Contractors who supply mountain huts, pylons and forest sites need to move single loads of up to 30 kg where no vehicle goes. They need a heavy-lift electric multirotor drone that rides in a van, standing on its own feet, and is put to work by two people without tools. Packs are changed by hand between flights. The load hangs from one point beneath. Crews must be able to cut all rotors by radio even if the flight control has failed.

The customers keep their chargers, which fixes the pack voltage. The maker is a small metalworking and plastics shop. It can't make carbon-fibre laminate, and it has no labour to spare for hand fitting.

| Need | Target or limit |
|---|---|
| Cargo | 30 kg |
| Hover with full cargo | 15 min |
| Electrical power in that hover | 11 kW at most |
| Packs | 58.8 V when full |
| Mass ready to fly, without cargo | 55 kg at most |
| Span over turning rotors | 3.6 m at most |
| Stowed | 1.2 x 1.2 m, 1.0 m high at most |
| From van to ready | 5 min, two people, no tools |
| One rotor lost with full cargo | Controlled landing |
| Touchdown with full cargo | 1 m/s on grass or concrete, no lasting damage |
| Crate that stands under the craft | 600 x 400 mm, 400 mm high |
| Surroundings | Dust, light rain, air up to 40 °C |
| Yearly volume | 150 |
| Cost to make, with bought parts | €12,000 at most |
| Tooling, in all | €80,000 at most |

**Design reasoning**

**What has to be lifted**

I start with mass. A first estimate is 27 kg for the craft and 17 kg for its packs, 44 kg together. Without carbon the structure will be metal, and adding up the pieces gives nearer 49 kg, so I size for 49 + 30 = 79 kg, or 775 N.

The power limit sets the rotors. Six discs of 1,044 mm need an estimated 5.4 N m at 2,650 rpm each: 5.4 x 278 rad/s x 6 = 9.0 kW at the shafts, about 10.9 kW from the packs. At the same thrust, power rises as the diameter falls, so 762 mm propellers would take 10.9 x 1,044/762 = 14.9 kW. Larger ones need longer arms, which have to be stowed too. With rotors 1,090 mm from the centre, neighbouring discs clear each other by 46 mm and the span is 3,224 mm.

Four larger rotors could have the same disc area, but a craft with four can't hold itself level on three. With six, neighbours turn opposite ways, so if one fails I can idle the one across from it and keep two of each hand. Those four give 4 x 255 = 1,020 N at peak against 775 N. Eight would add two more of every arm part.

**Getting 3.2 m into a van**

Arms that swing sideways fail: from a hinge 406 mm out, an arm of 740 mm turned through 90° ends 844 mm from the centre, which is 1.69 m across. Detachable arms would need a heavy connector each, handled at every set-up. So the arms hang down like an umbrella's ribs. That ties arm length to height: the hinge pins lie 813 mm above the ground, and the hanging arm's end stays about 73 mm clear of it. The motors then face outward, and the blades fold up along the arms.

**The hinge that carries the lift**

Peak thrust at the hinge is 255 N x 0.684 m, about 175 N m. The pin lies 12 mm under the tube's axis, so lift closes the two end faces at the top and pulls on the pin: 175 N m over 35 mm is about 5 kN, shared by two shear planes. The weaker one crosses the pin's 8 mm end, which is tapped M5: 2.5 kN over 30 mm² is 83 MPa. With 150 MPa of tension from the M5 screw's 4.5 kN that makes about 210 MPa, against a yield of at least 650 for tempered 42CrMo4. A fluted sleeve slides 43 mm over the joint, its last 9 mm on an M48 x 1.5 thread, and its lip draws the arm's plug home. Six turns by hand are slower than a latch, but they take up the play.

An M5 screw on a conical washer clamps the pin's bronze bushes for about 11 N m of friction. Over a quarter turn that absorbs 17 J, nearly all the energy of a dropped arm. It won't hold an arm level, so one person lifts while the other locks.

Arm and stub are 7075-T6 tube, 40 x 1.5 mm. The worst section is where the stub leaves its root socket: 255 N x 0.804 m = 205 N m, over a section modulus of 1,683 mm³, gives 122 MPa against a yield of about 500. Rivets in jig-drilled holes set the roll of stub and motor mount, so nobody trues the rotors by hand.

**Motor and propeller**

I drive each propeller directly. A 96 x 20 mm outrunner rated at 7 N m, 11 N m peak, covers the 5.4 N m of hover, and a gearbox would only add pieces. Two 6002 bearings carry the shaft. A retainer under the lower one takes the lift, and the outer rings pass it to the lip of the motor's tower.

The blades are glass-filled nylon, moulded solid. At 1,800 a year moulds pay, and this is where most of the tooling money goes. The material is less stiff than carbon, so the section is deep: 12 mm at the root, 8.5 at the widest chord, 2 at the tip. One shot that thick would sink and form voids, so the middle third is moulded first, round a bronze bush, and no wall exceeds 4.5 mm. At 4,200 rpm a blade of about 185 g with its centre 211 mm out pulls 0.185 x 0.211 x 440² = 7.6 kN. Across the eye, 20 x 12 mm of nylon, that is 32 MPa on average. The peak at the hole's edge, with creep and fatigue in warm, damp nylon, has to be worked out before release. Each blade turns on an 8 mm shoulder bolt and flings itself out. A disc spring holds it where it is stowed.

**Centre, legs and cargo**

Two laser-cut 6061 plates, 3 mm thick and 48 mm apart, clamp the stubs between them. Milling a one-piece hub would cost far more at 150 a year. The canopy is vacuum-formed ABS for the same reason: an injection mould of that size would eat the tooling budget.

The cargo eye hangs on four posts that run through the battery box to the lower plate, so the load never passes through the box's thin sheet. Four legs lean out 23.5° to skids 861 mm apart. Cross tubes at 503 mm stiffen them. At a height of 400 mm the legs leave 514 mm for a crate 400 wide, which slides in along the skids. Legs, cross tubes and skids are 7075 tube, 20 x 2 mm, because they have to spring back.

**Packs, leads and stopping**

Four 14-cell packs of 16.5 Ah fit the chargers and hold 66 Ah. Hover takes about 210 A, so 15 minutes uses 80 % of the charge. Each pack slides into one wing of a cross-shaped box of 1.5 mm sheet and meets a floating plug. A slotted door with two spring bolts shuts behind it. The plugs sit in a printed nylon dock, since 150 a year doesn't justify a mould. The 2,400 pack rails do.

The packs' leads rise through the centre to a distribution board. Plus and minus of each pack are laced together, which keeps their magnetic field off the compass above. Each arm's two supply leads and its signal lead run inside the stub, over the hinge tongue and through an acetal liner. Their lugs pass one at a time, so an arm is changed without cutting. Each speed controller sits in a finned housing in its rotor's downwash, with three plugs to the motor.

Each arm has a 100 A fuse and is to get two stop transistors. An arming button and the relay of a separate stop receiver, in series, enable them, so either one cuts all six drives without the flight controller.

Stators, magnet rings, packs, controller modules, radios, bearings, door hinges, bolts and seals are bought. The motors' bases, bells and shafts are turned in the shop.

**Putting it together**

Stubs get their sockets first and are screwed to the lower plate. The box, leg frames and skids follow from below, then the board with the packs' leads, then the upper plate. Finished arms are hung one by one, their leads drawn in through the stubs and connected through the upper plate's opening. Motor direction is tested before the propellers go on. Canopy and packs come last. For service, six screws free the canopy, and one M5 frees a hinge pin.

**Check against the brief**

- Cargo 30 kg: 1,530 N of peak thrust against 775 N, a ratio of 2.0. Met on estimated motor figures.
- Hover 15 min at 11 kW: 15.1 min on 80 % of the charge and 10.9 kW, on paper. Both are tight; to be tested. Air at 40 °C is 8 % thinner than at 15 °C and takes 4 % more power, about 11.4 kW, which leaves 14.4 min: both a miss, unless the estimate already allows for heat. About 2 kg must then come off.
- 58.8 V: met.
- Mass 55 kg: 44 kg by the first estimate, about 49 kg by the pieces. To be confirmed on the scales.
- Span 3.6 m: met, 3.22 m.
- Stowed: met, about 1.04 x 0.96 m and 0.87 m high.
- Ready in 5 min: no step needs a tool; to be timed, with the arms' rests to take off.
- Rotor lost: thrust suffices to stay level, but the four left need about 8 N m each, above their rating, so only for a short descent. The two of each hand then lie on the same side, so heading can't be steered apart from tilt and the craft may turn on its way down. To keep the landing controlled, I specify a flight controller that then lets the heading go and steers by tilt, whichever way the craft points. To be tested.
- Touchdown at 1 m/s: I estimate 1.3 m/s with cargo where the skids can spread, but only about 1 m/s on ground that grips them, with no margin. The lower plate yields first, so it must be thickened at the leg sockets, by how much is still to be calculated. To be drop-tested.
- Crate: met, 514 mm between the legs at its top edge, for a width of 400.
- Independent stop: planned in the circuit, but the board is drawn without its stop transistors. They must be placed and their cooling settled; to be tested.
- Dust, rain and heat: controllers are potted, but the motors and the battery box are open to air. The 6002 bearings are listed without seals and need sealed ones; temperatures at 40 °C aren't worked out yet. To be tested.
- Cost and tooling at 150 a year: not costed, so neither €12,000 nor €80,000 is shown; both need a costing. Laser-cut plates, the formed canopy, the printed dock and stock tube serve them. Pairing the blades and balancing the bells remain hand work, for which the maker has no labour; whether to buy it in is an open question to them.

Two more weak spots stay open. A folded arm's stop yields at an estimated 280 N m, about 400 N pushed at the motor; someone who leans or stumbles against it can reach that, and the same hinge later carries the lift. Before release each folded arm must get a rest, well below its hinge, that takes the push before the stop does. The rests hang on the leg frames and come off by hand once the arms are up, as 1 kg more in flight would raise the hover to 11.1 kW; their strength, and the lower plate's under such a push, have to be worked out. The model doesn't have these rests yet. Warm, damp blades may flutter from about 4,900 rpm against a top speed of 4,200, which calls for a run on a whirl stand. If flutter sets in too close to that speed, the section must be deeper or the top speed lower.

design.py (build123d, millimetres) builds the pieces and their assembly, and ends with product, the parts list, where each made piece names the folder of its shop programs. Its other words: bodies: what moves as one, the first standing still; joins: how the copies of a body hold; joints: a tree, each at 0 in the pose drawn; stops: copies that meet at the end of a range; cables: drawn only; order: each copy with the way it comes from, and how far; show: about six seconds of the product at work; carries: the load of its use; yearly: how many are made in a year; spec: the ratings, loads, sizes and flows of such a product; drives: what moves each axis; tools: tool points with their payload; balances: it walks, flies, swims or balances. Part 1 of 4:

FILE: design.py
"""Umbrella-folding heavy-lift hexacopter, standing folded on its skids."""
import functools
import math
from collections import namedtuple

from build123d import *


X, Y, Z = Vector(1, 0, 0), Vector(0, 1, 0), Vector(0, 0, 1)
SIDES = (1, -1)
CORNERS = [(1, 1), (-1, 1), (-1, -1), (1, -1)]
LEAD = 0.5  # lead-in of bores and spigots
PITCH = {3: 0.5, 4: 0.7, 5: 0.8, 6: 1, 8: 1.25, 10: 1.5}
CLEAR = {3: 3.4, 4: 4.5, 5: 5.5, 6: 6.5, 8: 8.5, 10: 10.5}

# ---- Axes. Along an arm x is the distance from the craft's centre in flight, and z the height over the tube's axis.
ARMS = 6
STUB_Z = 825
PIVOT_X, PIVOT_DROP, FOLD = 406, 12, 90.5
ROTOR_X = 1090
BLADE_PIVOT, BLADE_TOE = 42, 2.3
ROTOR_PARKED = [-4, 3, -2, 2, 3, -1]

# ---- Tubes
TUBE, TUBE_WALL = 40, 1.5
TUBE_SEAT, TUBE_SPIGOT = 40.2, 36.7
STUB_FROM, STUB_TO = 165, 380
ARM_FROM, ARM_TO = 430, 1135
RIVET_HOLE, SMALL_RIVET_HOLE = 4.2, 3.2  # for rivets of 4 and 3
BUNG_D, BUNG_BORE, BUNG_LENGTH = 38, 10, 15  # foam that grips the leads in each stub and keeps rain out of the body

# ---- Pinch lug, the same on all slit clamps
LUG_HALF, LUG_DROP, LUG_FILLET, LUG_CORNER = 8, 31, 6.5, 2
PINCH_DROP, PINCH_SPOT, SLIT = 26, 8, 1.6
SAW_D, SAW_DROP = 63, 49.5  # the slitting saw leaves its arc where a slit ends

# ---- Centre frame
PLATE_T, PLATE_GAP, PLATE_INSET = 3, 48, 4
PLATE_IN, PLATE_OUT = PLATE_GAP / 2, PLATE_GAP / 2 + PLATE_T
WELL_APOTHEM = 140  # opening of the upper plate
ROOT_X, ROOT_BLOCK, ROOT_LENGTH, ROOT_COLLAR = 226, 42, 60, 46
ROOT_SCREWS = [(x, s * 18) for x in (8, 34) for s in SIDES]
ROOT_PINCH = 53
ROOT_RIVETS = (14, 28)  # they set the stub's depth and roll, and keep it if the clamps slacken
CLAMP_X, CLAMP_LENGTH, CLAMP_HALF, CLAMP_BOLT, CLAMP_GAP = 181, 14, 29, 24.5, 0.3

# ---- Canopy
LOBE_TIP, LOBE_HALF = 272, 29
LOBE_ROOT = (199, 56)
SHOULDER = [(220, 47), (220, 98), (168, 103)]
CANOPY_TOP, CANOPY_HEM, CANOPY_WALL, CANOPY_DRAFT = 34, -30, 2, 3
CANOPY_CORNER, CANOPY_EDGE = 7, 4
SPINE = [(110, 46, 6), (185, 82, 2.5), (191, 87, -0.5)]  # y, half width, rise
SPINE_SLOPE = 0.6
BOSS = [(39, 0), (36, 3.5), (30, 3.5), (26, 8)]  # radius, height over the spine
WINDOW_HALF, WINDOW_TOP = 24, 24
CANOPY_SCREW_X, CANOPY_SCREW_HOLE, STANDOFF_D, CLINCH_HOLE = 247, 4, 4.2, 5.4

# ---- Arm hinge
SOCKET_X, SOCKET_D, NOSE_D = 315, 45, 46
SOCKET_LUG, SOCKET_SLIT = 16, 32
SOCKET_RIVETS = (329, 362)
THREAD_D, THREAD_PITCH, THREAD_FROM, THREAD_TO = 48, 1.5, 386, 396
FACE_OUT, FACE_SLANT = 12, 12  # the two halves meet on this plane
PIN_D, PIN_JOURNAL, PIN_PLAY, PIN_FLOAT = 8, 12, 0.05, 0.4
PIN_HEAD_D, PIN_FLATS, PIN_HEAD_T, PIN_SEAT = 16, 13, 2, 11.2  # the head's flats lie in a pocket, so that the pin can't turn
# a screw on a conical washer draws the pin's shoulder and the far cheek on to the bushes' flanges with 4.5 kN; their 11 N m of friction let a dropped arm down gently
BRAKE_SEAT, BRAKE_SPOT = 13.4, 12
BRAKE_WASHER, BRAKE_H, BRAKE_FREE = (5.3, 11, 1.2), 1.35, 1.55  # DIN 6796 M5, and its height as fitted and free
SLOT_PLAY, SLOT_TOP, SLOT_CORNER = 0.2, 2, 4.2
TONGUE_HALF, TONGUE_R, TONGUE_FILLET = 5.9, 9, 4.2
SLOT_FLOOR, HEEL_FROM = 9.5, 4  # folded, the tongue's heel lies flat on the slot's floor from this far under the pin
BUSH_D, BUSH_PRESS, BUSH_FLANGE, BUSH_LIP, BUSH_LENGTH, BUSH_EDGE = 10, 0.04, 17, 1, 5.5, 0.3
CHEEK = TONGUE_HALF + BUSH_LIP
HEAD_D, PLUG_LENGTH, PLUG_BORE = 46.3, 80, 25
SOCKET_WAY, PLUG_WAY, WAY_Z = 24, 17, 6  # the leads cross the hinge over the tongue
LINER_BORE, LINER_FROM, LINER_LENGTH, LINER_LIP, LINER_PRESS = 14, 6, 24, 1, 0.08  # the leads slide on acetal, not on the plug's edges
SLEEVE_D, SLEEVE_LENGTH, SLEEVE_BORE, SLEEVE_LIP, SLEEVE_THREAD = 54, 50, 46.4, 6, 12
SLEEVE_TAPER, SLEEVE_TAIL, LIP_BORE = 10, 47, 40.7
FLUTES, FLUTE_D, FLUTE_DEPTH, FLUTE_FROM = 18, 10, 1, 7
RING_BORE, RING_CORD, GROOVE_D, GROOVE_W = 39.5, 2, 43.2, 2.8
COLLAR_X, COLLAR_LENGTH, COLLAR_D = 479, 28, 45
COLLAR_SCREWS = (485, 501)
SLEEVE_TRAVEL, LOCK_TURNS = COLLAR_X - SLEEVE_LIP - ARM_FROM, 6

# ---- Speed controller
ESC_X, ESC_LENGTH, ESC_HALF, ESC_CORNER = 924, 90, 29, 6
ESC_FLOOR_T, ESC_HEIGHT, ESC_FIN = 1.5, 22.5, 4
ESC_POCKET = (84, 40, 16, 4.2)  # length, width, depth, corner
ESC_GROOVES = [-14, -7, 0, 7, 14]
ESC_GROOVE_W, ESC_RIB_HALF = 4, 19
ESC_CLAMPS = (21, 61)
ESC_WAY, ESC_WAY_D = 41, 16
ESC_BOARD = (81, 38, 1.6, 11)  # length, width, thickness, height over the floor
PHASE_Y, PHASE_Z, PHASE_D, PHASE_HOLE = (-11, 0, 11), 7, 4, 9
BULLET_D, BULLET_PIN, BULLET_SLIT, BULLET_SLEEVE_D, BULLET_SLEEVE = 6, 12, 0.6, 7, 12  # the motor's leads plug into the controller through its grommets
STRAP_D, STRAP_EAR = 45, 6

# ---- Motor mount and lamp
MOUNT_LENGTH, MOUNT_D, MOUNT_HALF, MOUNT_TOP, MOUNT_FLANGE = 90, 47, 40, 26, 5
MOUNT_PINCHES, MOUNT_RIVETS = (-30, 30), (-34, 2)
FOOT_SCREWS = [(sx * 19, sy * 33) for sx, sy in CORNERS]
PILOT_D, PILOT_H, RETAINER_WELL = 40, 1.5, 26
PILOT_RELIEF = 0.3  # under the pilot, so that the motor seats on its foot alone
PILOT_RECESS = PILOT_H + PILOT_RELIEF
LENS_SPIGOT, LENS_RISE, LENS_ROOM, LENS_LEDGE = 10, 11, 29, 2
LAMP_D, BOARD_T = 32, 1.6

# ---- Motor; z is the height over the mount's face
BASE_D, BASE_T, NOTCHES, NOTCH_W, NOTCH_R = 106, 7, 20, 8, 47
TOWER_D, TOWER_H, TOWER_STEP, TOWER_LIP = 60, 35, 66, 27
TOWER_HOLES, TOWER_HOLE_D, TOWER_HOLE_R = 10, 8, 25
CHANNEL_H = 4  # under the base, from every second notch to a hole of the tower: air goes in, rain runs out
LEAD_GATE_W, LEAD_GATE_R = 24, 38
BEARING_BORE, BEARING_D, BEARING_W, BEARING_SPLIT, SPACER_H = 15, 32, 9, 20.4, 15  # 6002
BEARING_SEAT = BEARING_D - 0.01  # K7; the outer rings are pressed up to the tower's lip, which takes the lift, and the mount keeps them from creeping out
BEARING_Z = (-PILOT_H, -PILOT_H + BEARING_W + SPACER_H)
BEARING_TOP = BEARING_Z[1] + BEARING_W
STATOR_D, STATOR_H, STATOR_Z, STATOR_SLOTS, WINDING = 96, 20, 13, 36, 3
MAGNET_D, MAGNET_H, MAGNETS, AIR_GAP = 105, 22, 42, 0.5
BELL_D, BELL_FROM, BELL_CEILING, BELL_RIM, BELL_CROWN, BELL_BOSS, BELL_TOP = 110, 8.5, 38, 41, 43, 46, 51
VENTS, VENT_W, VENT_FROM, VENT_TO = 18, 8, 34, 46
SHAFT_SEAT, SHAFT_HEAD, SHAFT_HEAD_H, SHAFT_SHORT = 18, 22, 3, 0.3
RETAINER_D, RETAINER_T = 20, 3

# ---- Propeller
HUB_W, HUB_T, HUB_PLATE_T, HUB_BLOCK_HALF, HUB_BLOCK_CORNER, HUB_WELL, HUB_BLEND = 36, 6, 5, 15, 3, 14, 20
HUB_SCREWS = [(sx * 9, sy * 14) for sx, sy in CORNERS]
ROOT_R, ROOT_T, ROOT_FLANK, WASHER_D, WASHER_T = 18, 12, 16, 30, 1
BOLT_D, BOLT_SHOULDER, BOLT_THREAD = 8, 25, 11  # ISO 7379; the shoulder is as long as plate, gap and hub together, and the nut locks on it
NUT_WASHER = (6.4, 12, 1.6)  # ISO 7089 M6
BLADE_SPRING, BLADE_SPRING_FREE = (8.2, 16, 0.6), 1.05  # DIN 2093 B16; it presses the blade on its lower washer with 330 N, which holds 1 N m
EYE_D, EYE_PROUD, TOP_WASHER_T = 16, 0.2, 0.8  # bronze bush in the root; the top washer lies round the spring
HUB_GAP = ROOT_T + 2 * WASHER_T
HUB_STOP = BLADE_PIVOT - ROOT_R / math.cos(math.radians(BLADE_TOE)) - (HUB_BLOCK_HALF - HUB_BLOCK_CORNER) * math.tan(math.radians(BLADE_TOE))
BLADE_Z = BELL_TOP + HUB_T + HUB_GAP / 2
BLADE_FROM, BLADE_STEP, BLADE_LAND = 16, 29, 0.5
# a solid section, deep enough in twist that flutter sets in only from 6,000 rpm (4,900 warm and damp)
BLADE_ROWS = [  # ahead of the axis, behind it, camber, thickness, pitch angle, droop
    (13, 13, 0, 11, 0, 0), (20, 22, 1, 10.5, 4, 0), (24, 34, 2.2, 9.7, 12, 0), (26, 42, 3, 9, 16, 0.5), (27, 45, 3.2, 8.5, 15.5, 1), (27, 44, 3.1, 8, 14, 1.5),
    (27, 41, 2.8, 7.5, 12.5, 2), (26.5, 37, 2.5, 7, 11, 2.5), (26, 33, 2.2, 6.5, 10, 3), (25.5, 29.5, 2, 6, 9, 3.5), (25, 26, 1.8, 5.5, 8.3, 4), (24, 22.5, 1.6, 5, 7.6, 4.5),
    (23, 19, 1.4, 4.4, 7, 5), (22, 15.5, 1.2, 3.8, 6.5, 5.5), (21, 12, 1, 3.2, 6.1, 6), (18, 9.5, 0.8, 2.6, 5.8, 6.5), (12.5, 8, 0.6, 2, 5.5, 7)]
BLADE_LEAN = math.tan(math.radians(1.5))
CORE_FROM, CORE_RIM, CORE_SHARE = 4, 3, 1 / 3  # where the blade is thicker than this, its middle third is moulded first
CORE_GATE_X = -14.5  # a flat, on which the gate is cut off; the second shot buries what is left of it
CORE_PIPS, PIP_D = [(4, 10), (4, -15), (8, 5), (11, 8)], 2.5  # row and y of the pips on which the core stands in the second mould

# ---- Landing gear
LEG, LEG_WALL, LEG_SEAT = 20, 2, 20.25  # in 7075-T6 the gear springs back from a landing at 1.8 m/s without cargo
LEG_TOP, LEG_LEAN, LEG_SWING = (98, 100), 23.5, 11
FOAM_D, FOAM_FROM, FOAM_TO = 37, 182, 335
SKID_Z, SKID_HALF, CROSS_Z = FOAM_D / 2, 330, 503
LEG_SOCKET_D, LEG_SOCKET_HEAD, LEG_SOCKET_FLOOR, LEG_SOCKET_LENGTH, LEG_NECK = 34, 20, 24, 66, 26
LEG_SCREWS = [(10, 0), (-5, 8.7), (-5, -8.7)]
LEG_RIVET = 50
TEE_D, TEE_BELOW, TEE_FLOOR, TEE_TOP, TEE_RIVET = 25, 14, 13, 50, 34
CROSS_T, CROSS_HALF, CROSS_ARM, CROSS_ARM_HALF, CROSS_FLOOR, CROSS_BACK = 25, 31, 42, 18, 18, 10
CROSS_SCREWS = [(36, 14), (23, 14), (36, -14), (14, -14)]  # tightened evenly to 1.1 N m
CROSS_LEG_SEAT, CROSS_TUBE_SEAT = 20.1, 20.4  # the jaws swing about the clamp's back and close least beside it, so the leg's seat is reamed close and the cross tube's is wider
SKID_PLUG, SKID_PLUG_HEAD = 12, 3
LEG_LENGTH = (STUB_Z - PLATE_OUT - SKID_Z) / math.cos(math.radians(LEG_LEAN))
CROSS_DOWN = (STUB_Z - PLATE_OUT - CROSS_Z) / math.cos(math.radians(LEG_LEAN))
LEG_OUT = math.sin(math.radians(LEG_LEAN)) * math.cos(math.radians(LEG_SWING))  # sideways, for each mm of leg
LEG_AHEAD = math.sin(math.radians(LEG_LEAN)) * math.sin(math.radians(LEG_SWING))
CROSS_ANGLE = math.degrees(math.acos(LEG_OUT))
CROSS_SPAN = 2 * (LEG_TOP[0] + CROSS_DOWN * LEG_OUT - CROSS_FLOOR)

# ---- Battery box
SHEET, BEND_R = 1.5, 2
BAY_Z, BAY_H, BAY_HALF, BAY_X, BAY_Y = 672, 106.5, 77, 218, 182
BAY_RIM, BAY_LIP = 4.5, 7
EDGE_BREAK = 0.3  # on all cut edges of floor and roof, on both faces
TAB_W, TAB_PLAY = 16, 0.25
TABS_X, TABS_Y = (100, 150, 200), (100, 160)
WALL_SLOTS_X, WALL_SLOTS_Y, WALL_SLOT = (100, 121, 142, 163, 184), (104, 125, 146), (14, 54, 6)
DOOR_GAP, DOOR_SLOT_W = 1, 5
DOOR_SLOTS = [(-54, -1, z) for z in (22, 43, 64, 85)] + [(6, 27, 22), (6, 64, 43), (6, 64, 64), (6, 27, 85)]
DOOR_OPENS, HINGE_LENGTH, HINGE_LEAF, HINGE_T, KNUCKLE_R, KNUCKLES = 120, 96, 16, 1, 2.2, 8
HINGE_RIVETS, HINGE_RIVET_OUT = (-36, 0, 36), 11
LATCH_Z, LATCH_FROM, LATCH_TO, LATCH_RISE, LATCH_BOLT, LATCH_THROW = (27, 79), 44, 72, 5, 5, 8
LATCH_RIVETS = [(51, -7.5), (65, 7.5)]
EAR_HALF, EAR_OUT, EAR_HOLE = 6, 12, 6
PAD = (90, 10, 6)
RAIL, RAIL_WALL, RAIL_LENGTH, RAIL_BACK = 14, 3.5, 100, 2  # one in each corner of a bay
RAIL_CORNER = 1.5 * RAIL_WALL  # outside, which leaves a radius of half the wall inside
RAIL_END = 2.2  # the wall at the tail, where it is gated
RAIL_RAMP, RAIL_TAIL, RAIL_LAND = 15, 3, 0.8  # the ramp lifts and centres a pack that is pushed in off the floor's lip
PACK, PACK_NOSE = (146, 140, 99), 3  # 1 of play sideways and 0.5 upward
GRIP_W, GRIP_H, GRIP_Z, GRIP_DEPTH, GRIP_LIP, GRIP_HOOK = 80, 22, 73, 20, 3, 12  # the fingers hook upward behind a lip
DOCK_X, DOCK_Y, DOCK_H, DOCK_WALL = 74, 38, BAY_H - 2, 3
DOCK_PLUG, DOCK_PINS, DOCK_BACK, DOCK_FLANGE, DOCK_NOSE = (30, 14), 18, 15, 2.5, 2
DOCK_Z = 35  # well under the pack's middle, so that a pack upside down doesn't mate
DOCK_SCREW, DOCK_SHOULDER, DOCK_FLOAT = 22, (4, 2.8), 1.5  # the plug floats this far each way on its screws' shoulders
PACK_LEAD_D, PACK_LEAD_X = 6, 7  # 8 AWG
PAIR_PITCH, PAIR_R = PACK_LEAD_D + 0.2, 16  # in the wells each pack's plus and minus are laced together, this far from the middle, which keeps their field off the compass
LEAD_WELL, LEAD_WELL_BORE = 50, 44  # the packs' leads rise through the middle of roof, plate and board
GROMMET_HOLE, GROMMET_BORE = 10, 6.5
HANGERS = [(sx * x, sy * y) for x, y in ((45, 160), (170, 50)) for sx, sy in CORNERS]
HANGER_D = 10
HANGER_H = STUB_Z - PLATE_OUT - BAY_Z - BAY_H - SHEET
CARGO_POSTS, CARGO_POST_WAY, CARGO_WELL = [(sx * 45, sy * 18) for sx, sy in CORNERS], 13, 24
CARGO_POST_D, CARGO_POST_H, CARGO_PLATE = 12, STUB_Z - PLATE_OUT - BAY_Z, (112, 56, 6)

# ---- Electronics and antennas
PDB_D, PDB_T, PDB_LIFT, PDB_WELL = 250, 2.4, 10, 56
TRAY_POSTS, PDB_RIM_SCREW = [(sx * 69, sy * 40) for sx, sy in CORNERS], (101, 58.5)
PDB_TOP = -PLATE_IN + PDB_LIFT + PDB_T
SPACER_STUD, SPACER_THREAD = 6, 7  # M3
PLUS, MINUS = 6, 5  # threads of the terminals: a minus lug doesn't go on a plus screw
TERMINAL_W, TERMINAL_H, TERMINAL_RIM, TERMINAL_HOLE = {PLUS: 13, MINUS: 10}, 8, 0.75, 1.8  # on four rows of four pins
PACK_TERMINAL = (10, 56)
ARM_TERMINAL_X, ARM_PLUS_Y, ARM_MINUS_Y = 112, -10, 13
FUSE_PITCH, FUSE_STRIP, FUSE_BODY = 30, (41, 12), (15, 16, 8)  # MIDI
LUG_T, LUG_BARREL, LUG_LENGTH = 1, 9, 18  # DIN 46234 ring lugs, which pass the arms' cable ways one at a time
ARM_LEAD_D = 5  # 10 AWG
XH_PITCH, XH_BODY, SIGNAL_H = 2.5, (4.9, 5.8, 7), 10  # JST XH: the socket's length beyond its pins, its width and height; the top of its plug
POLES = {"Radio": 2, "Switch": 3, "Signal": 4, "Stop": 5, "Supply": 6, "Throttle": 7}  # each kind of lead has its own count, so that it fits no socket of another kind
SIGNAL_AT = (108, 35)  # beside each arm's terminals
THROTTLE_AT, SUPPLY_AT = (52, 29), [(-52, s * 29) for s in SIDES]  # the flight controller's leads: one for all throttles, and one for each of two supplies
RIM_SOCKET, RADIO_SIDE, STOP_SIDE, SWITCH_SIDE = (111, 20), 270, 210, 30  # between the arms, at these angles
DAMPER_D, DAMPER_H = 10, 20  # silicone gel: the tray rides at 18 Hz, and the rotors turn at 35 Hz and more
TRAY, TRAY_T, TRAY_WINDOW = (152, 94), 2, (24, 66)  # plastic, as it hangs over the packs' terminals
CONTROLLER, RADIO, RADIO_Y, COMPASS = (76, 50, 20), (60, 36, 14), 150, (44, 9)
STOP_RECEIVER, STOP_AT = (30, 20, 10), (-168, -75)
SWITCH_AT, SWITCH_W, SWITCH_H = (140, 116), 12, 19
BRACKET_AT, BRACKET_TURN = (135, -118), -24
BRACKET_W, BRACKET_T, BRACKET_STEP, BRACKET_ARM_T, BRACKET_POST, BRACKET_SCREWS = 20, 9, 21, 4.5, 54, (0, 13)
POST_D, POST_H, POST_WAY_Z = 25, 40, 20
HELIX_D, HELIX_H, WHIP_LENGTH = 20, 36, 150
COAX_HOLE = (128, -140)


# ======== Helpers

Drill = namedtuple("Drill", "at along d depth tap thread flat", defaults=(0, 0, False))


def plain(at, along, d, depth, flat=False):
    return Drill(Vector(at), Vector(along), d, depth, flat=flat)


def tapped(at, along, size, thread, depth):
    return Drill(Vector(at), Vector(along), round(size - PITCH[size], 1), depth, size, thread)


def drill(holes):
    """Cuts the holes from the part in hand: full diameter to their depth, then the drill's point."""
    for h in holes:
        r = h.d / 2
        mouth = [(h.tap / 2, -2), (h.tap / 2, h.thread), (r, h.thread)] if h.tap else [(r, -2)]
        outline = [(0, -2), *mouth, (r, h.depth), (0, h.depth + (0 if h.flat else 0.6 * r))]
        add(Solid.revolve(Plane.XZ * polygon(outline), 360, Axis.Z).moved(facing(h.at, h.along)), mode=Mode.SUBTRACT)


def facing(at, way):
    """A place at a point, with its z along the way."""
    return Location(Plane(Vector(at), z_dir=Vector(way)))


def polygon(points):
    return Face(Wire.make_polygon([Vector(*p) for p in points]))


def turned(profile, axis=Axis.Z, mode=Mode.ADD):
    """Revolves a closed profile of (radius, place along the axis)."""
    face = Plane.XZ * polygon(profile) if axis == Axis.Z else polygon([(a, r) for r, a in profile])
    revolve(face, axis, mode=mode)


def polar(r, angle):
    return r * math.cos(math.radians(angle)), r * math.sin(math.radians(angle))


def turn(point, angle):
    return tuple(Vector(*point).rotate(Axis.Z, angle))[:2]


def near(shapes, *points):
    return [min(shapes, key=lambda s: (s.center() - Vector(*p)).length) for p in points]


def lugged(diameter):
    """Section of a ring with its pinch lug below, seen along the tube."""
    foot = -math.sqrt((diameter / 2) ** 2 - LUG_HALF ** 2)
    with BuildSketch() as ring:
        Circle(diameter / 2)
        Rectangle(2 * LUG_HALF, LUG_DROP, align=(Align.CENTER, Align.MAX))
        fillet(near(ring.vertices(), (LUG_HALF, foot), (-LUG_HALF, foot)), LUG_FILLET)
        fillet(ring.vertices().group_by(Axis.Y)[0], LUG_CORNER)
    return ring.sketch


def tube_seat(start, end):
    r = TUBE_SEAT / 2
    turned([(0, start), (r + LEAD, start), (r, start + LEAD), (r, end - LEAD), (r + LEAD, end), (0, end)], Axis.X, Mode.SUBTRACT)


def pinch(places, start, end):
    """The slit under a seat, and the holes of the screws that draw it shut."""
    add(Solid.make_box(end - start, SLIT, LUG_DROP, Plane((start, -SLIT / 2, -LUG_DROP - 1))), mode=Mode.SUBTRACT)
    drill(pinch_holes(places))


def pinch_holes(places):
    return [h for x in places for h in (plain((x, LUG_HALF + 4, -PINCH_DROP), -Y, PINCH_SPOT, 4, flat=True),
                                        plain((x, LUG_HALF, -PINCH_DROP), -Y, CLEAR[4], LUG_HALF, flat=True),
                                        tapped((x, 0, -PINCH_DROP), -Y, 4, LUG_HALF + 2, LUG_HALF + 4))]


def side_holes(places, diameter, d, depth):
    return [plain((x, s * diameter / 2, 0), -s * Y, d, depth) for x in places for s in SIDES]


def tube(diameter, wall, length):
    turned([(diameter / 2 - wall, 0), (diameter / 2, 0), (diameter / 2, length), (diameter / 2 - wall, length)], Axis.X)


def cut_circles(points, d, mode=Mode.SUBTRACT):
    """Round holes in the sketch in hand."""
    with Locations(*points):
        Circle(d / 2, mode=mode)


DOCKS = [Rot(0, 0, 90 * k) * Pos(0, -(DOCK_Y, DOCK_X)[k % 2]) for k in range(4)]
COAX_WAYS = [Pos(s * COAX_HOLE[0], COAX_HOLE[1]) for s in SIDES]


# ======== Centre frame and canopy

def star(inset=0.0):
    """Corners of the body's outline, counter-clockwise, drawn in by inset."""
    lobe = [(LOBE_ROOT[0], -LOBE_ROOT[1]), (LOBE_TIP, -LOBE_HALF), (LOBE_TIP, LOBE_HALF), LOBE_ROOT]
    quarter = [(LOBE_TIP, LOBE_HALF), *SHOULDER, *(turn(p, 60) for p in lobe)]
    half = quarter + [(-x, y) for x, y in reversed(quarter)]
    points = [Vector(*p) for p in half + [(-x, -y) for x, y in half]]
    normals = [Z.cross(b - a).normalized() for a, b in zip(points, points[1:] + points[:1])]
    return [p + (m + n) * (inset / (1 + m.dot(n))) for p, m, n in zip(points, normals[-1:] + normals, normals)]


def rounded_star(inset):
    """The outline drawn in by inset, its corners staying concentric."""
    points, bends = star(inset), []
    for p, a, b in zip(points, points[-1:] + points, points[1:] + points[:1]):
        u, v = (p - a).normalized(), (b - p).normalized()
        r = CANOPY_CORNER - inset if u.cross(v).Z > 0 else CANOPY_CORNER + inset
        back = r * math.tan(math.radians(u.get_angle(v)) / 2)
        bends.append(Edge.make_tangent_arc(p - u * back, u, p + v * back))
    return Face(Wire([e for bend, after in zip(bends, bends[1:] + bends[:1]) for e in (bend, Edge.make_line(bend @ 1, after @ 0))]))


def round_arms(points):
    return [turn(p, 60 * k) for k in range(ARMS) for p in points]


def plate_outline():
    with BuildSketch() as outline:
        add(rounded_star(PLATE_INSET))
        cut_circles(round_arms([(ROOT_X + x, y) for x, y in ROOT_SCREWS]), CLEAR[4])
    return outline.sketch


def leg_heading(sx, sy):
    return math.degrees(math.atan2(sy * LEG_AHEAD, sx * LEG_OUT))


LEG_TOPS = [Pos(sx * LEG_TOP[0], sy * LEG_TOP[1]) * Rot(0, 0, leg_heading(sx, sy)) for sx, sy in CORNERS]
BRACKET_PLACES = [Pos(s * BRACKET_AT[0], BRACKET_AT[1]) * Rot(0, 0, 90 - s * (90 - BRACKET_TURN)) for s in SIDES]
CLAMP_BOLTS = round_arms([(CLAMP_X, s * CLAMP_BOLT) for s in SIDES])
PDB_SCREWS = TRAY_POSTS + round_arms([PDB_RIM_SCREW])
LOWER_PLATE_HOLES = [plain((*p, PLATE_T), -Z, CLINCH_HOLE, PLATE_T + 1) for p in CLAMP_BOLTS]
UPPER_PLATE_HOLES = [plain((*p, PLATE_T), -Z, STANDOFF_D, PLATE_T + 1) for p in round_arms([(CANOPY_SCREW_X, 0)])]


def make_lower_plate():
    with BuildPart() as plate:
        with BuildSketch():
            add(plate_outline())
            cut_circles([top * Pos(*p) for top in LEG_TOPS for p in LEG_SCREWS], CLEAR[4])
            cut_circles([place * Pos(x, 0) for place in BRACKET_PLACES for x in BRACKET_SCREWS], CLEAR[4])
            cut_circles(PDB_SCREWS, CLEAR[3])
            cut_circles(HANGERS, CLEAR[4])
            cut_circles(CARGO_POSTS, CLEAR[5])
            cut_circles(COAX_WAYS, GROMMET_HOLE)
            cut_circles([(0, 0)], LEAD_WELL)
            with Locations(SWITCH_AT):
                Rectangle(SWITCH_W + 0.2, SWITCH_W + 0.2, mode=Mode.SUBTRACT)
        extrude(amount=PLATE_T)
        drill(LOWER_PLATE_HOLES)
    return plate.part


def make_upper_plate():
    with BuildSketch() as well:
        RegularPolygon(WELL_APOTHEM, 6, major_radius=False, rotation=30)
        fillet(well.vertices(), 30)
    with BuildPart() as plate:
        with BuildSketch():
            add(plate_outline())
            add(well.sketch, mode=Mode.SUBTRACT)
            cut_circles(CLAMP_BOLTS, CLEAR[4])
        extrude(amount=PLATE_T)
        drill(UPPER_PLATE_HOLES)
    return plate.part


@functools.cache
def canopy_body(wall, hem):
    """The canopy as a solid, wall inside its skin, down to hem."""
    top, lean = CANOPY_TOP - wall, math.tan(math.radians(CANOPY_DRAFT))
    spine_top = top + SPINE[0][2]
    with BuildPart() as body:
        edge = CANOPY_EDGE - wall
        levels = [(wall - (CANOPY_TOP - CANOPY_EDGE - hem) * lean, hem)] + [(CANOPY_EDGE - polar(edge, a)[0], top - edge + polar(edge, a)[1]) for a in (0, 30, 60, 90)]
        loft([Pos(0, 0, z) * rounded_star(inset) for inset, z in levels], ruled=True)
        sections = []
        for y, half, rise in [(-y, w, r) for y, w, r in reversed(SPINE)] + SPINE:
            w = half - wall / 4
            foot = w + (rise + 1) / SPINE_SLOPE
            sections.append(polygon([(x, y - math.copysign(wall / 4, y), z)
                                     for x, z in ((-foot, top - 1), (foot, top - 1), (w, top + rise), (-w, top + rise))]))
        loft(sections, ruled=True)
        rings = [(r - wall / 2, spine_top + h) for r, h in BOSS]
        turned([(0, top), (rings[0][0], top), *rings, (0, rings[-1][1])])
    return body.part


CANOPY_HOLES = [plain((*p, CANOPY_TOP), -Z, CANOPY_SCREW_HOLE, CANOPY_WALL + 1) for p in round_arms([(CANOPY_SCREW_X, 0)])]


def make_canopy():
    with BuildPart() as canopy:
        add(canopy_body(0, CANOPY_HEM))
        add(canopy_body(CANOPY_WALL, CANOPY_HEM - 15), mode=Mode.SUBTRACT)
        with Locations((0, 0, WINDOW_TOP)), PolarLocations(LOBE_TIP, ARMS):
            Box(20, 2 * WINDOW_HALF, 80, align=(Align.CENTER, Align.CENTER, Align.MAX), mode=Mode.SUBTRACT)
        drill(CANOPY_HOLES)
    return canopy.part


ROOT_HOLES = [tapped((x, y, s * PLATE_IN), -s * Z, 4, 8.5, 10) for x, y in ROOT_SCREWS for s in SIDES] + side_holes(ROOT_RIVETS, PLATE_GAP, RIVET_HOLE, 6)


def root_section():
    with BuildSketch() as block:
        RectangleRounded(PLATE_GAP, PLATE_GAP, 2)
    return block.sketch


def make_root_socket():
    with BuildPart() as socket:
        extrude(Plane.YZ * root_section(), ROOT_BLOCK)
        extrude(Plane.YZ.offset(ROOT_BLOCK) * lugged(ROOT_COLLAR), ROOT_LENGTH - ROOT_BLOCK)
        tube_seat(0, ROOT_LENGTH)
        pinch([ROOT_PINCH], 0, ROOT_LENGTH)
        drill(ROOT_HOLES)
    return socket.part


def clamp_section():
    with BuildSketch() as half:
        Polygon((-CLAMP_HALF, CLAMP_GAP), (CLAMP_HALF, CLAMP_GAP), (CLAMP_HALF, PLATE_IN), (-CLAMP_HALF, PLATE_IN), align=None)
        fillet(half.vertices(), 1.5)
        Circle(TUBE / 2, mode=Mode.SUBTRACT)
    return half.sketch


CLAMP_HOLES = [plain((0, s * CLAMP_BOLT, PLATE_IN), -Z, CLEAR[4], PLATE_IN + 1) for s in SIDES]


def make_clamp_half():
    with BuildPart() as clamp:
        extrude(Plane.YZ * clamp_section(), CLAMP_LENGTH / 2, both=True)
        drill(CLAMP_HOLES)
    return clamp.part


STUB_HOLES = side_holes([ROOT_X + x - STUB_FROM for x in ROOT_RIVETS] + [x - STUB_FROM for x in SOCKET_RIVETS], TUBE, RIVET_HOLE, 4)


def make_stub_tube():
    with BuildPart() as stub:
        tube(TUBE, TUBE_WALL, STUB_TO - STUB_FROM)
        drill(STUB_HOLES)
    return stub.part


def make_lead_bung():
    with BuildPart() as bung:
        tube(BUNG_D, (BUNG_D - BUNG_BORE) / 2, BUNG_LENGTH)
    return bung.part


# ======== Arm hinge; socket and plug have their origin on the tube's axis, over the pin

def on_face(z):
    """Where the plane on which the halves meet lies at height z."""
    return FACE_OUT - (z + PIVOT_DROP) * math.tan(math.radians(FACE_SLANT))


SOCKET_END, SOCKET_FLOOR, SOCKET_TIP = SOCKET_X - PIVOT_X, STUB_TO - PIVOT_X, FACE_OUT + 1
THREAD = (THREAD_FROM - PIVOT_X, THREAD_TO - PIVOT_X)
SOCKET_OUT = [(NOSE_D / 2, SOCKET_TIP), (NOSE_D / 2, THREAD[1]), (THREAD_D / 2, THREAD[1] - 1),
              (THREAD_D / 2, THREAD[0] + 1), (SOCKET_D / 2, THREAD[0] - 0.5), (SOCKET_D / 2, SOCKET_END + SOCKET_LUG)]
SOCKET_IN = [(TUBE_SEAT / 2 + LEAD, SOCKET_END), (TUBE_SEAT / 2, SOCKET_END + LEAD), (TUBE_SEAT / 2, SOCKET_FLOOR)]
SOCKET_WAY_HOLE = plain((SOCKET_FLOOR, 0, WAY_Z), X, SOCKET_WAY, SOCKET_TIP - SOCKET_FLOOR + 1, flat=True)
BRAKE_HOLE = plain((0, -NOSE_D / 2, -PIVOT_DROP), Y, BRAKE_SPOT, NOSE_D / 2 - BRAKE_SEAT, flat=True)
SOCKET_HOLES = side_holes([x - PIVOT_X for x in SOCKET_RIVETS], SOCKET_D, RIVET_HOLE, 5)
SOCKET_PINCH = SOCKET_END + SOCKET_LUG / 2


def socket_side():
    """What stays of the socket's nose, seen along the pin: the slanted face, rounded about the pin below it."""
    r = FACE_OUT * math.cos(math.radians(FACE_SLANT))
    with BuildSketch() as side:
        with BuildLine():
            knee = CenterArc((0, -PIVOT_DROP), r, FACE_SLANT, -90)
            heel = knee @ 1 + (knee % 1) * 8
            Polyline(knee @ 0, (on_face(30), 30), (SOCKET_END - 5, 30), (SOCKET_END - 5, -40), (heel.X, -40), heel, knee @ 1)
        make_face()
    return side.sketch


def tongue_slot():
    """Seen along the tube; its upper corners lie in the leads' way."""
    with BuildSketch() as slot:
        with Locations((SLOT_PLAY / 2, SLOT_TOP)):
            RectangleRounded(2 * CHEEK + SLOT_PLAY, NOSE_D / 2 + SLOT_TOP + SLOT_CORNER + 1, SLOT_CORNER, align=(Align.CENTER, Align.MAX))
    return slot.sketch


def head_pocket():
    with BuildSketch() as pocket:
        with Locations((0, -PIVOT_DROP)):
            RectangleRounded(PIN_HEAD_D + 0.6, PIN_FLATS + 0.1, 3.2)
    return pocket.sketch


def make_hinge_socket():
    with BuildPart() as socket:
        turned(SOCKET_OUT + [(SOCKET_D / 2, SOCKET_END), (0, SOCKET_END), (0, SOCKET_TIP)], Axis.X)
        extrude(Plane.YZ.offset(SOCKET_END) * lugged(SOCKET_D), SOCKET_LUG)
        turned(SOCKET_IN + [(0, SOCKET_FLOOR), (0, SOCKET_END)], Axis.X, Mode.SUBTRACT)
        drill([SOCKET_WAY_HOLE])
        with Locations(facing(SOCKET_WAY_HOLE.at, X)):
            Cone(SOCKET_WAY / 2 + LEAD, SOCKET_WAY / 2 - LEAD, 2 * LEAD, align=(Align.CENTER, Align.CENTER, Align.MIN), mode=Mode.SUBTRACT)
        extrude(Plane.XZ * socket_side(), 30, both=True, mode=Mode.INTERSECT)
        extrude(Plane.YZ.offset(-SLOT_FLOOR) * tongue_slot(), 30, mode=Mode.SUBTRACT)
        extrude(Plane.XZ.offset(-PIN_SEAT) * head_pocket(), NOSE_D / 2, dir=Y, mode=Mode.SUBTRACT)
        with BuildSketch(Plane.XZ):
            SlotCenterPoint((SOCKET_END, -SAW_DROP), (SOCKET_END + SOCKET_SLIT, -SAW_DROP), SAW_D)
        extrude(amount=SLIT / 2, both=True, mode=Mode.SUBTRACT)
        drill([plain((0, 0, -PIVOT_DROP), Y, PIN_JOURNAL, NOSE_D / 2), plain((0, 0, -PIVOT_DROP), -Y, PIN_D, NOSE_D / 2), BRAKE_HOLE, *pinch_holes([SOCKET_PINCH]), *SOCKET_HOLES])
    return socket.part


PIN_TIP, PIN_NECK = PIN_FLOAT - BRAKE_SEAT, PIN_SEAT + PIN_FLOAT
PIN_TOP = PIN_NECK + PIN_HEAD_T
PIN_OUT = [((PIN_D - PIN_PLAY) / 2 - LEAD, PIN_TIP), ((PIN_D - PIN_PLAY) / 2, PIN_TIP + 1), ((PIN_D - PIN_PLAY) / 2, CHEEK), ((PIN_JOURNAL - PIN_PLAY) / 2 - BUSH_EDGE, CHEEK),
           ((PIN_JOURNAL - PIN_PLAY) / 2, CHEEK + BUSH_EDGE), ((PIN_JOURNAL - PIN_PLAY) / 2, PIN_NECK), (PIN_HEAD_D / 2, PIN_NECK), (PIN_HEAD_D / 2, PIN_TOP)]
PIN_TAP = tapped((0, 0, PIN_TIP), Z, 5, 10, 12)


def make_hinge_pin():
    with BuildPart() as pin:
        turned(PIN_OUT + [(0, PIN_TOP), (0, PIN_TIP)])
        Box(2 * PIN_HEAD_D, PIN_FLATS, NOSE_D, mode=Mode.INTERSECT)
        drill([PIN_TAP])
    return pin.part


PLUG_SHOULDER = ARM_FROM - PIVOT_X
PLUG_END, PLUG_TIP = PLUG_SHOULDER + PLUG_LENGTH, -TONGUE_R - 1
PLUG_OUT = [(TUBE_SPIGOT / 2 - 1, PLUG_END), (TUBE_SPIGOT / 2, PLUG_END - 1), (TUBE_SPIGOT / 2, PLUG_SHOULDER),
            (HEAD_D / 2 - LEAD, PLUG_SHOULDER), (HEAD_D / 2, PLUG_SHOULDER - LEAD), (HEAD_D / 2, PLUG_TIP)]
PLUG_DRILL = plain((PLUG_END, 0, 0), -X, PLUG_BORE, PLUG_LENGTH - 4)
PLUG_WAY_HOLE = plain((PLUG_TIP, 0, WAY_Z), X, PLUG_WAY, LINER_FROM + LINER_LENGTH - PLUG_TIP, flat=True)
PLUG_HOLES = [tapped((x - PIVOT_X, s * TUBE_SPIGOT / 2, 0), -s * Y, 4, 8, 10) for x in COLLAR_SCREWS for s in SIDES]


def plug_side(tongue):
    """The plug seen along the pin: all behind the slanted face, with or without its tongue."""
    pin, corner = Vector(0, -PIVOT_DROP), math.hypot(SLOT_FLOOR, HEEL_FROM)
    heel, toe = (pin + Vector(x, -SLOT_FLOOR).rotate(Axis.Z, FOLD - 90) for x in (HEEL_FROM, 20))
    tangent = pin + (heel - pin).rotate(Axis.Z, -math.degrees(math.acos(TONGUE_R / corner))) * (TONGUE_R / corner)
    with BuildSketch() as side:
        Polygon((on_face(-30), -30), (PLUG_END + 5, -30), (PLUG_END + 5, 30), (on_face(30), 30), align=None)
        if tongue:
            top = TONGUE_R - PIVOT_DROP
            Polygon((0, top), tangent, heel, toe, (20, top), align=None)
            with Locations((0, -PIVOT_DROP)):
                Circle(TONGUE_R)
            fillet(near(side.vertices(), (on_face(top), top), (on_face(heel.Y), heel.Y)), TONGUE_FILLET)
    return side.sketch


def make_hinge_plug():
    with BuildPart() as plug:
        turned(PLUG_OUT + [(0, PLUG_TIP), (0, PLUG_END)], Axis.X)
        kept = extrude(Plane.XZ * plug_side(False), 30, both=True, mode=Mode.PRIVATE) + extrude(Plane.XZ * plug_side(True), TONGUE_HALF, both=True, mode=Mode.PRIVATE)
        add(kept, mode=Mode.INTERSECT)
        drill([PLUG_DRILL, PLUG_WAY_HOLE, *PLUG_HOLES, plain((0, TONGUE_HALF, -PIVOT_DROP), -Y, BUSH_D, 2 * TONGUE_HALF + 1)])
    return plug.part


BUSH_OUT = [(BUSH_D / 2 - BUSH_EDGE, -BUSH_LENGTH), ((BUSH_D + BUSH_PRESS) / 2, -BUSH_LENGTH + LEAD), ((BUSH_D + BUSH_PRESS) / 2, 0), (BUSH_FLANGE / 2, 0),
            (BUSH_FLANGE / 2, BUSH_LIP - BUSH_EDGE), (BUSH_FLANGE / 2 - BUSH_EDGE, BUSH_LIP)]


def make_hinge_bush():
    with BuildPart() as bush:
        turned(BUSH_OUT + [(PIN_D / 2 + BUSH_EDGE, BUSH_LIP), (PIN_D / 2, BUSH_LIP - BUSH_EDGE), (PIN_D / 2, -BUSH_LENGTH)])
    return bush.part


LINER_D = PLUG_WAY + LINER_PRESS


def make_lead_liner():
    with BuildPart() as liner:
        tube(LINER_D, (LINER_D - LINER_BORE) / 2, LINER_LENGTH)
        chamfer(liner.edges().filter_by(GeomType.CIRCLE).group_by(SortBy.RADIUS)[-1], BUSH_EDGE)
        fillet(liner.edges().filter_by(GeomType.CIRCLE).group_by(SortBy.RADIUS)[0], LINER_LIP)
    return liner.part


SLEEVE_OUT = [(SLEEVE_D / 2 - 1, 0), (SLEEVE_D / 2, 1), (SLEEVE_D / 2, SLEEVE_LENGTH - SLEEVE_TAPER), (SLEEVE_TAIL / 2, SLEEVE_LENGTH)]
SLEEVE_IN = [(SLEEVE_BORE / 2, SLEEVE_LENGTH - SLEEVE_LIP), (LIP_BORE / 2, SLEEVE_LENGTH - SLEEVE_LIP), (LIP_BORE / 2, SLEEVE_LENGTH)]
SLEEVE_RELIEF = (THREAD_D / 2 + 0.2, SLEEVE_THREAD, SLEEVE_THREAD + 3)
GROOVE_X = SLEEVE_LENGTH - SLEEVE_LIP / 2
FLUTE_R = (SLEEVE_D + FLUTE_D) / 2 - FLUTE_DEPTH


def make_lock_sleeve():
    r, start, end = SLEEVE_RELIEF
    with BuildPart() as sleeve:
        turned([(THREAD_D / 2 + 0.3, 0), (THREAD_D / 2, 0.3), (THREAD_D / 2, start), (r, start), (r, end), (SLEEVE_BORE / 2, end), *SLEEVE_IN, *reversed(SLEEVE_OUT)], Axis.X)
        with Locations((GROOVE_X, 0, 0)):
            Cylinder(GROOVE_D / 2, GROOVE_W, rotation=(0, 90, 0), mode=Mode.SUBTRACT)
        with BuildSketch(Plane.YZ.offset(FLUTE_FROM)):
            cut_circles([polar(FLUTE_R, 360 * k / FLUTES) for k in range(FLUTES)], FLUTE_D, Mode.ADD)
        extrude(amount=SLEEVE_LENGTH, mode=Mode.SUBTRACT)
    return sleeve.part


COLLAR_HOLES = side_holes([x - COLLAR_X for x in COLLAR_SCREWS], COLLAR_D, CLEAR[4], 5)


def make_arm_collar():
    with BuildPart() as collar:
        extrude(Plane.YZ * lugged(COLLAR_D), COLLAR_LENGTH)
        tube_seat(0, COLLAR_LENGTH)
        pinch([COLLAR_LENGTH / 2], 0, COLLAR_LENGTH)
        drill(COLLAR_HOLES)
    return collar.part


ARM_HOLES = (side_holes([x - ARM_FROM for x in COLLAR_SCREWS], TUBE, CLEAR[4], 4) + side_holes([ROTOR_X + x - ARM_FROM for x in MOUNT_RIVETS], TUBE, RIVET_HOLE, 4)
             + [plain((ESC_X + ESC_WAY - ARM_FROM, 0, TUBE / 2), -Z, ESC_WAY_D, 6)])


def make_arm_tube():
    with BuildPart() as arm:
        tube(TUBE, TUBE_WALL, ARM_TO - ARM_FROM)
        drill(ARM_HOLES)
    return arm.part


# ======== Speed controller, motor mount and lamp

ESC_SCREWS = [(x, s * CLAMP_BOLT) for x in ESC_CLAMPS for s in SIDES]
PHASE_HOLES = [plain((ESC_LENGTH, y, PHASE_Z), -X, PHASE_HOLE, 6) for y in PHASE_Y]


def esc_outline():
    with BuildSketch() as outline:
        RectangleRounded(ESC_LENGTH, 2 * ESC_HALF, ESC_CORNER, align=(Align.MIN, Align.CENTER))
    return outline.sketch


def esc_pocket():
    with BuildSketch() as pocket:
        with Locations((ESC_LENGTH / 2, 0)):
            RectangleRounded(*ESC_POCKET[:2], ESC_POCKET[3])
    return pocket.sketch


def make_controller_housing():
    with BuildPart() as housing:
        extrude(esc_outline(), ESC_HEIGHT)
        extrude(esc_pocket(), ESC_POCKET[2], mode=Mode.SUBTRACT)
        with BuildSketch(Plane.XY.offset(ESC_HEIGHT)):
            with Locations(*[(ESC_LENGTH / 2, y) for y in ESC_GROOVES]):
                Rectangle(ESC_LENGTH, ESC_GROOVE_W)
            with Locations(*[(ESC_LENGTH / 2, s * ESC_HALF) for s in SIDES]):
                Rectangle(ESC_LENGTH, 2 * (ESC_HALF - ESC_RIB_HALF))
        extrude(amount=-ESC_FIN, mode=Mode.SUBTRACT)
        drill([plain((*p, 0), Z, CLEAR[4], ESC_HEIGHT) for p in ESC_SCREWS] + PHASE_HOLES)
    return housing.part


def make_controller_floor():
    with BuildPart() as floor:
        with BuildSketch():
            add(esc_outline())
            cut_circles(ESC_SCREWS, CLEAR[4])
            cut_circles([(ESC_WAY, 0)], ESC_WAY_D)
        extrude(amount=ESC_FLOOR_T)
    return floor.part


def strap_section():
    low = -CLAMP_GAP - STRAP_EAR
    with BuildSketch() as strap:
        Circle(STRAP_D / 2)
        Rectangle(2 * CLAMP_HALF, -2 * low)
        split(bisect_by=Plane.XZ.offset(CLAMP_GAP), keep=Keep.TOP)
        fillet(near(strap.vertices(), *[(s * STRAP_D / 2, low) for s in SIDES]), 3.2)
        fillet(near(strap.vertices(), *[(s * CLAMP_HALF, low) for s in SIDES]), 1.5)
        Circle(TUBE / 2, mode=Mode.SUBTRACT)
    return strap.sketch


STRAP_HOLES = [tapped((0, s * CLAMP_BOLT, -CLAMP_GAP), -Z, 4, STRAP_EAR + 3, STRAP_EAR + 4.5) for s in SIDES]


def make_controller_strap():
    with BuildPart() as strap:
        extrude(Plane.YZ * strap_section(), CLAMP_LENGTH / 2, both=True)
        drill(STRAP_HOLES)
    return strap.part


def mount_section():
    under = MOUNT_TOP - MOUNT_FLANGE
    with BuildSketch() as section:
        add(lugged(MOUNT_D))
        with Locations((0, MOUNT_TOP)):
            Rectangle(2 * MOUNT_HALF, MOUNT_FLANGE, align=(Align.CENTER, Align.MAX))
        fillet(near(section.vertices(), *[(s * math.sqrt((MOUNT_D / 2) ** 2 - under ** 2), under) for s in SIDES]), LUG_FILLET)
    return section.sketch


MOUNT_HOLES = side_holes(MOUNT_RIVETS, MOUNT_D, RIVET_HOLE, 6)

def make_motor_mount():
    with BuildPart() as mount:
        extrude(Plane.YZ * mount_section(), MOUNT_LENGTH / 2, both=True)
        Cylinder(BASE_D / 2, 4 * LUG_DROP, mode=Mode.INTERSECT)
        tube_seat(-MOUNT_LENGTH / 2, MOUNT_LENGTH / 2)
        pinch(MOUNT_PINCHES, -MOUNT_LENGTH / 2, MOUNT_LENGTH / 2)
        drill([plain((0, 0, MOUNT_TOP), -Z, PILOT_D, PILOT_RECESS, flat=True), plain((0, 0, MOUNT_TOP), -Z, RETAINER_WELL, 12, flat=True)])
        drill([plain((*p, MOUNT_TOP), -Z, CLEAR[4], MOUNT_FLANGE + 1) for p in FOOT_SCREWS] + MOUNT_HOLES)
    return mount.part


LENS_OUT = [(TUBE_SPIGOT / 2 - LEAD, -LENS_SPIGOT), (TUBE_SPIGOT / 2, -LENS_SPIGOT + LEAD), (TUBE_SPIGOT / 2, 0), (TUBE / 2, 0), (TUBE / 2, 5), (TUBE / 2 - 2, 9), (TUBE / 2 - 7, LENS_RISE)]
LENS_IN = [(LAMP_D / 2 + 0.2, -LENS_SPIGOT), (LAMP_D / 2 + 0.2, -LENS_LEDGE), (LENS_ROOM / 2, -LENS_LEDGE), (LENS_ROOM / 2, LENS_RISE - 4)]


def make_lamp_lens():
    with BuildPart() as lens:
        turned(LENS_OUT + [(0, LENS_RISE), (0, LENS_RISE - 4), *reversed(LENS_IN)])
    return lens.part


def make_lamp_board():
    with BuildPart() as board:
        with BuildSketch():
            Circle(LAMP_D / 2)
        extrude(amount=BOARD_T)
    return board.part


# ======== Motor

BASE_OUT = [(TOWER_D / 2 - 1, TOWER_H), (TOWER_D / 2 - 0.025, TOWER_H - 1), (TOWER_D / 2 - 0.025, STATOR_Z), (TOWER_STEP / 2, STATOR_Z), (TOWER_STEP / 2, BASE_T),
            (BASE_D / 2 - LEAD, BASE_T), (BASE_D / 2, BASE_T - LEAD)]
BASE_UNDER = [(PILOT_D / 2 - LEAD, -PILOT_H), (PILOT_D / 2 - 0.025, -PILOT_H + LEAD), (PILOT_D / 2 - 0.025, 0), (BASE_D / 2 - LEAD, 0), (BASE_D / 2, LEAD)]
BASE_IN = [(BEARING_SEAT / 2 + LEAD, -PILOT_H), (BEARING_SEAT / 2, -PILOT_H + LEAD), (BEARING_SEAT / 2, BEARING_TOP), (TOWER_LIP / 2, BEARING_TOP), (TOWER_LIP / 2, TOWER_H)]
NOTCH_ANGLES = [a for k in range(NOTCHES) if abs((a := 360 * k / NOTCHES) - 180) > 20]
VENT_ANGLES = [360 * k / TOWER_HOLES for k in range(TOWER_HOLES)]
BASE_TAPS = [tapped((*p, 0), Z, 4, BASE_T + 1.5, BASE_T + 3) for p in FOOT_SCREWS]
BASE_VENTS = [plain((*polar(TOWER_HOLE_R, a), CHANNEL_H), Z, TOWER_HOLE_D, TOWER_H - CHANNEL_H + 1) for a in VENT_ANGLES]


def make_motor_base():
    with BuildPart() as base:
        turned(BASE_OUT + BASE_UNDER[::-1] + BASE_IN)
        with BuildSketch():
            with Locations(*[Rot(0, 0, a) * Pos(NOTCH_R - NOTCH_W / 2, 0) for a in NOTCH_ANGLES]):
                SlotOverall(BASE_D / 4, NOTCH_W, align=(Align.MIN, Align.CENTER))
            with Locations((-LEAD_GATE_R, 0)):
                RectangleRounded(BASE_D / 4, LEAD_GATE_W, NOTCH_W / 2, align=(Align.MAX, Align.CENTER))
        extrude(amount=BASE_T, mode=Mode.SUBTRACT)
        with BuildSketch():
            with Locations(*[Rot(0, 0, a) * Pos(TOWER_HOLE_R - NOTCH_W / 2, 0) for a in VENT_ANGLES]):
                SlotOverall(BASE_D / 2, NOTCH_W, align=(Align.MIN, Align.CENTER))
        extrude(amount=CHANNEL_H, mode=Mode.SUBTRACT)
        drill(BASE_TAPS + BASE_VENTS)
    return base.part


MAGNET_TOP = STATOR_Z + (STATOR_H + MAGNET_H) / 2
BELL_OUT = [(BELL_BOSS / 2 - LEAD, BELL_TOP), (BELL_BOSS / 2, BELL_TOP - LEAD), (BELL_BOSS / 2, BELL_CROWN), (BELL_D / 2 - 2, BELL_RIM), (BELL_D / 2, BELL_RIM - 2)]
BELL_IN = [(MAGNET_D / 2 + LEAD, BELL_FROM), (MAGNET_D / 2, BELL_FROM + LEAD), (MAGNET_D / 2, MAGNET_TOP), (MAGNET_D / 2 - 2, MAGNET_TOP), (MAGNET_D / 2 - 2, BELL_CEILING),
           (SHAFT_SEAT / 2, BELL_CEILING), (SHAFT_SEAT / 2, BELL_TOP)]
BELL_TAPS = [tapped((*p, BELL_TOP), -Z, 4, BELL_TOP - BELL_CEILING + 1.5, BELL_TOP - BELL_CEILING + 3) for p in HUB_SCREWS]


def make_motor_bell():
    # balanced to G6.3 with its magnets and shaft, by putty in the corner under the ceiling
    with BuildPart() as bell:
        turned(BELL_OUT + [(BELL_D / 2, BELL_FROM)] + BELL_IN[:-1] + [(SHAFT_SEAT / 2, BELL_TOP - LEAD), (SHAFT_SEAT / 2 + LEAD, BELL_TOP)])
        with BuildSketch(Plane.XY.offset(BELL_CEILING - 1)):
            with PolarLocations((VENT_FROM + VENT_TO) / 2, VENTS, start_angle=90):
                SlotCenterToCenter(VENT_TO - VENT_FROM, VENT_W)
        extrude(amount=BELL_TOP, mode=Mode.SUBTRACT)
        drill(BELL_TAPS)
    return bell.part


SHAFT_FOOT, SHAFT_TOP = -PILOT_H + SHAFT_SHORT, BELL_TOP + SHAFT_HEAD_H
SHAFT_OUT = [(BEARING_BORE / 2 - LEAD, SHAFT_FOOT), (BEARING_BORE / 2 + 0.005, SHAFT_FOOT + 1), (BEARING_BORE / 2 + 0.005, BEARING_TOP), (SHAFT_SEAT / 2 - 0.3, BEARING_TOP),
             (SHAFT_SEAT / 2 + 0.02, BEARING_TOP + 1), (SHAFT_SEAT / 2 + 0.02, BELL_TOP), (SHAFT_HEAD / 2 - 0.025, BELL_TOP), (SHAFT_HEAD / 2 - 0.025, SHAFT_TOP - LEAD), (SHAFT_HEAD / 2 - LEAD, SHAFT_TOP)]
SHAFT_TAP = tapped((0, 0, SHAFT_FOOT), Z, 5, 11, 13.5)


def make_motor_shaft():
    with BuildPart() as shaft:
        turned(SHAFT_OUT + [(0, SHAFT_TOP), (0, SHAFT_FOOT)])
        drill([SHAFT_TAP])
    return shaft.part


def ring(bore, outside, height):
    with BuildPart() as piece:
        turned([(bore / 2, 0), (outside / 2, 0), (outside / 2, height), (bore / 2, height)])
    return piece.part


INNER_SPACER, OUTER_SPACER = (BEARING_BORE + 0.2, 19, SPACER_H), (28, BEARING_D - 0.1, SPACER_H)
RETAINER_SINK = 11.2  # for ISO 10642 M5


def make_inner_spacer():
    return ring(*INNER_SPACER)


def make_outer_spacer():
    return ring(*OUTER_SPACER)


def make_shaft_retainer():
    with BuildPart() as retainer:
        turned([(RETAINER_SINK / 2, 0), (RETAINER_D / 2, 0), (RETAINER_D / 2, RETAINER_T), (CLEAR[5] / 2, RETAINER_T), (CLEAR[5] / 2, (RETAINER_SINK - CLEAR[5]) / 2)])
    return retainer.part


def make_stator():
    with BuildPart() as stator:
        with BuildSketch():
            Circle(STATOR_D / 2)
            Circle(TOWER_D / 2, mode=Mode.SUBTRACT)
            with PolarLocations(STATOR_D / 2, STATOR_SLOTS):
                Rectangle(4, 2, mode=Mode.SUBTRACT)
        extrude(amount=STATOR_H)
        a, b = TOWER_STEP / 2 + 2, STATOR_D / 2 - 2.5
        turned([(a, 0), (a + 2, -WINDING), (b - 2, -WINDING), (b, 0), (b, STATOR_H), (b - 2, STATOR_H + WINDING), (a + 2, STATOR_H + WINDING), (a, STATOR_H)])
    return stator.part


def make_magnet_ring():
    with BuildPart() as magnets:
        with BuildSketch():
            Circle(MAGNET_D / 2 - 0.025)
            Circle(STATOR_D / 2 + AIR_GAP, mode=Mode.SUBTRACT)
            with PolarLocations(STATOR_D / 2 + AIR_GAP, MAGNETS):
                Rectangle(4, 1, mode=Mode.SUBTRACT)
        extrude(amount=-MAGNET_H)
    return magnets.part


# ======== Propeller

BOLT_PLACES = [(0, s * BLADE_PIVOT) for s in SIDES]


def hub_outline():
    """An eye for each blade, and a waist between them."""
    with BuildSketch() as outline:
        cut_circles(BOLT_PLACES, HUB_W, Mode.ADD)
        Rectangle(2 * HUB_BLOCK_HALF, 2 * BLADE_PIVOT)
        fillet([v for v in outline.vertices() if abs(v.Y) < BLADE_PIVOT - 1], HUB_BLEND)
    return outline.sketch


def hub_block():
    with BuildSketch() as block:
        RectangleRounded(2 * HUB_BLOCK_HALF, 2 * HUB_STOP, HUB_BLOCK_CORNER)
    return block.sketch


def make_propeller_hub():
    top = HUB_T + HUB_GAP
    with BuildPart() as hub:
        extrude(hub_outline(), HUB_T)
        extrude(hub_block(), top)
        drill([plain((*p, HUB_T), -Z, BOLT_D, top) for p in BOLT_PLACES] + [plain((*p, top), -Z, CLEAR[4], top + 1) for p in HUB_SCREWS])
        drill([plain((0, 0, top), -Z, HUB_WELL, top + 1), plain((0, 0, 0), Z, SHAFT_HEAD, SHAFT_HEAD_H + LEAD, flat=True)])
    return hub.part


def make_hub_plate():
    with BuildPart() as plate:
        with BuildSketch():
            add(hub_outline())
            cut_circles(BOLT_PLACES, BOLT_D)
            cut_circles(HUB_SCREWS, CLEAR[4])
            cut_circles([(0, 0)], HUB_WELL)
        extrude(amount=HUB_PLATE_T)
    return plate.part


def camber_height(k, y):
    ahead, behind, camber, _, pitch, droop = BLADE_ROWS[k]
    u = (ahead - y) / (ahead + behind)
    return y * math.tan(math.radians(pitch)) - droop + 4 * camber * u * (1 - u)


def blade_thickness(k, u):
    """At that share of a row's chord: even at the root, an aerofoil from the fifth row on, with a small land at each edge."""
    foil = min(k / 4, 1)
    fullness = (1 - foil) * (1 - abs(2 * u - 1) ** 3) ** 0.7 + foil * 2.6 * math.sqrt(u) * (1 - u)
    return 2 * BLADE_LAND + (BLADE_ROWS[k][3] - 2 * BLADE_LAND) * fullness


def camber_line(k, start=0, end=1):
    """Points of a row from its leading edge back, each with the half thickness there."""
    ahead, behind, *_ = BLADE_ROWS[k]
    line = []
    for i in range(9):
        u = start + (end - start) * (1 - math.cos(math.pi * i / 8)) / 2
        y = ahead - u * (ahead + behind)
        line.append((Vector(BLADE_FROM + k * BLADE_STEP, y, camber_height(k, y)), blade_thickness(k, u) / 2))
    return line
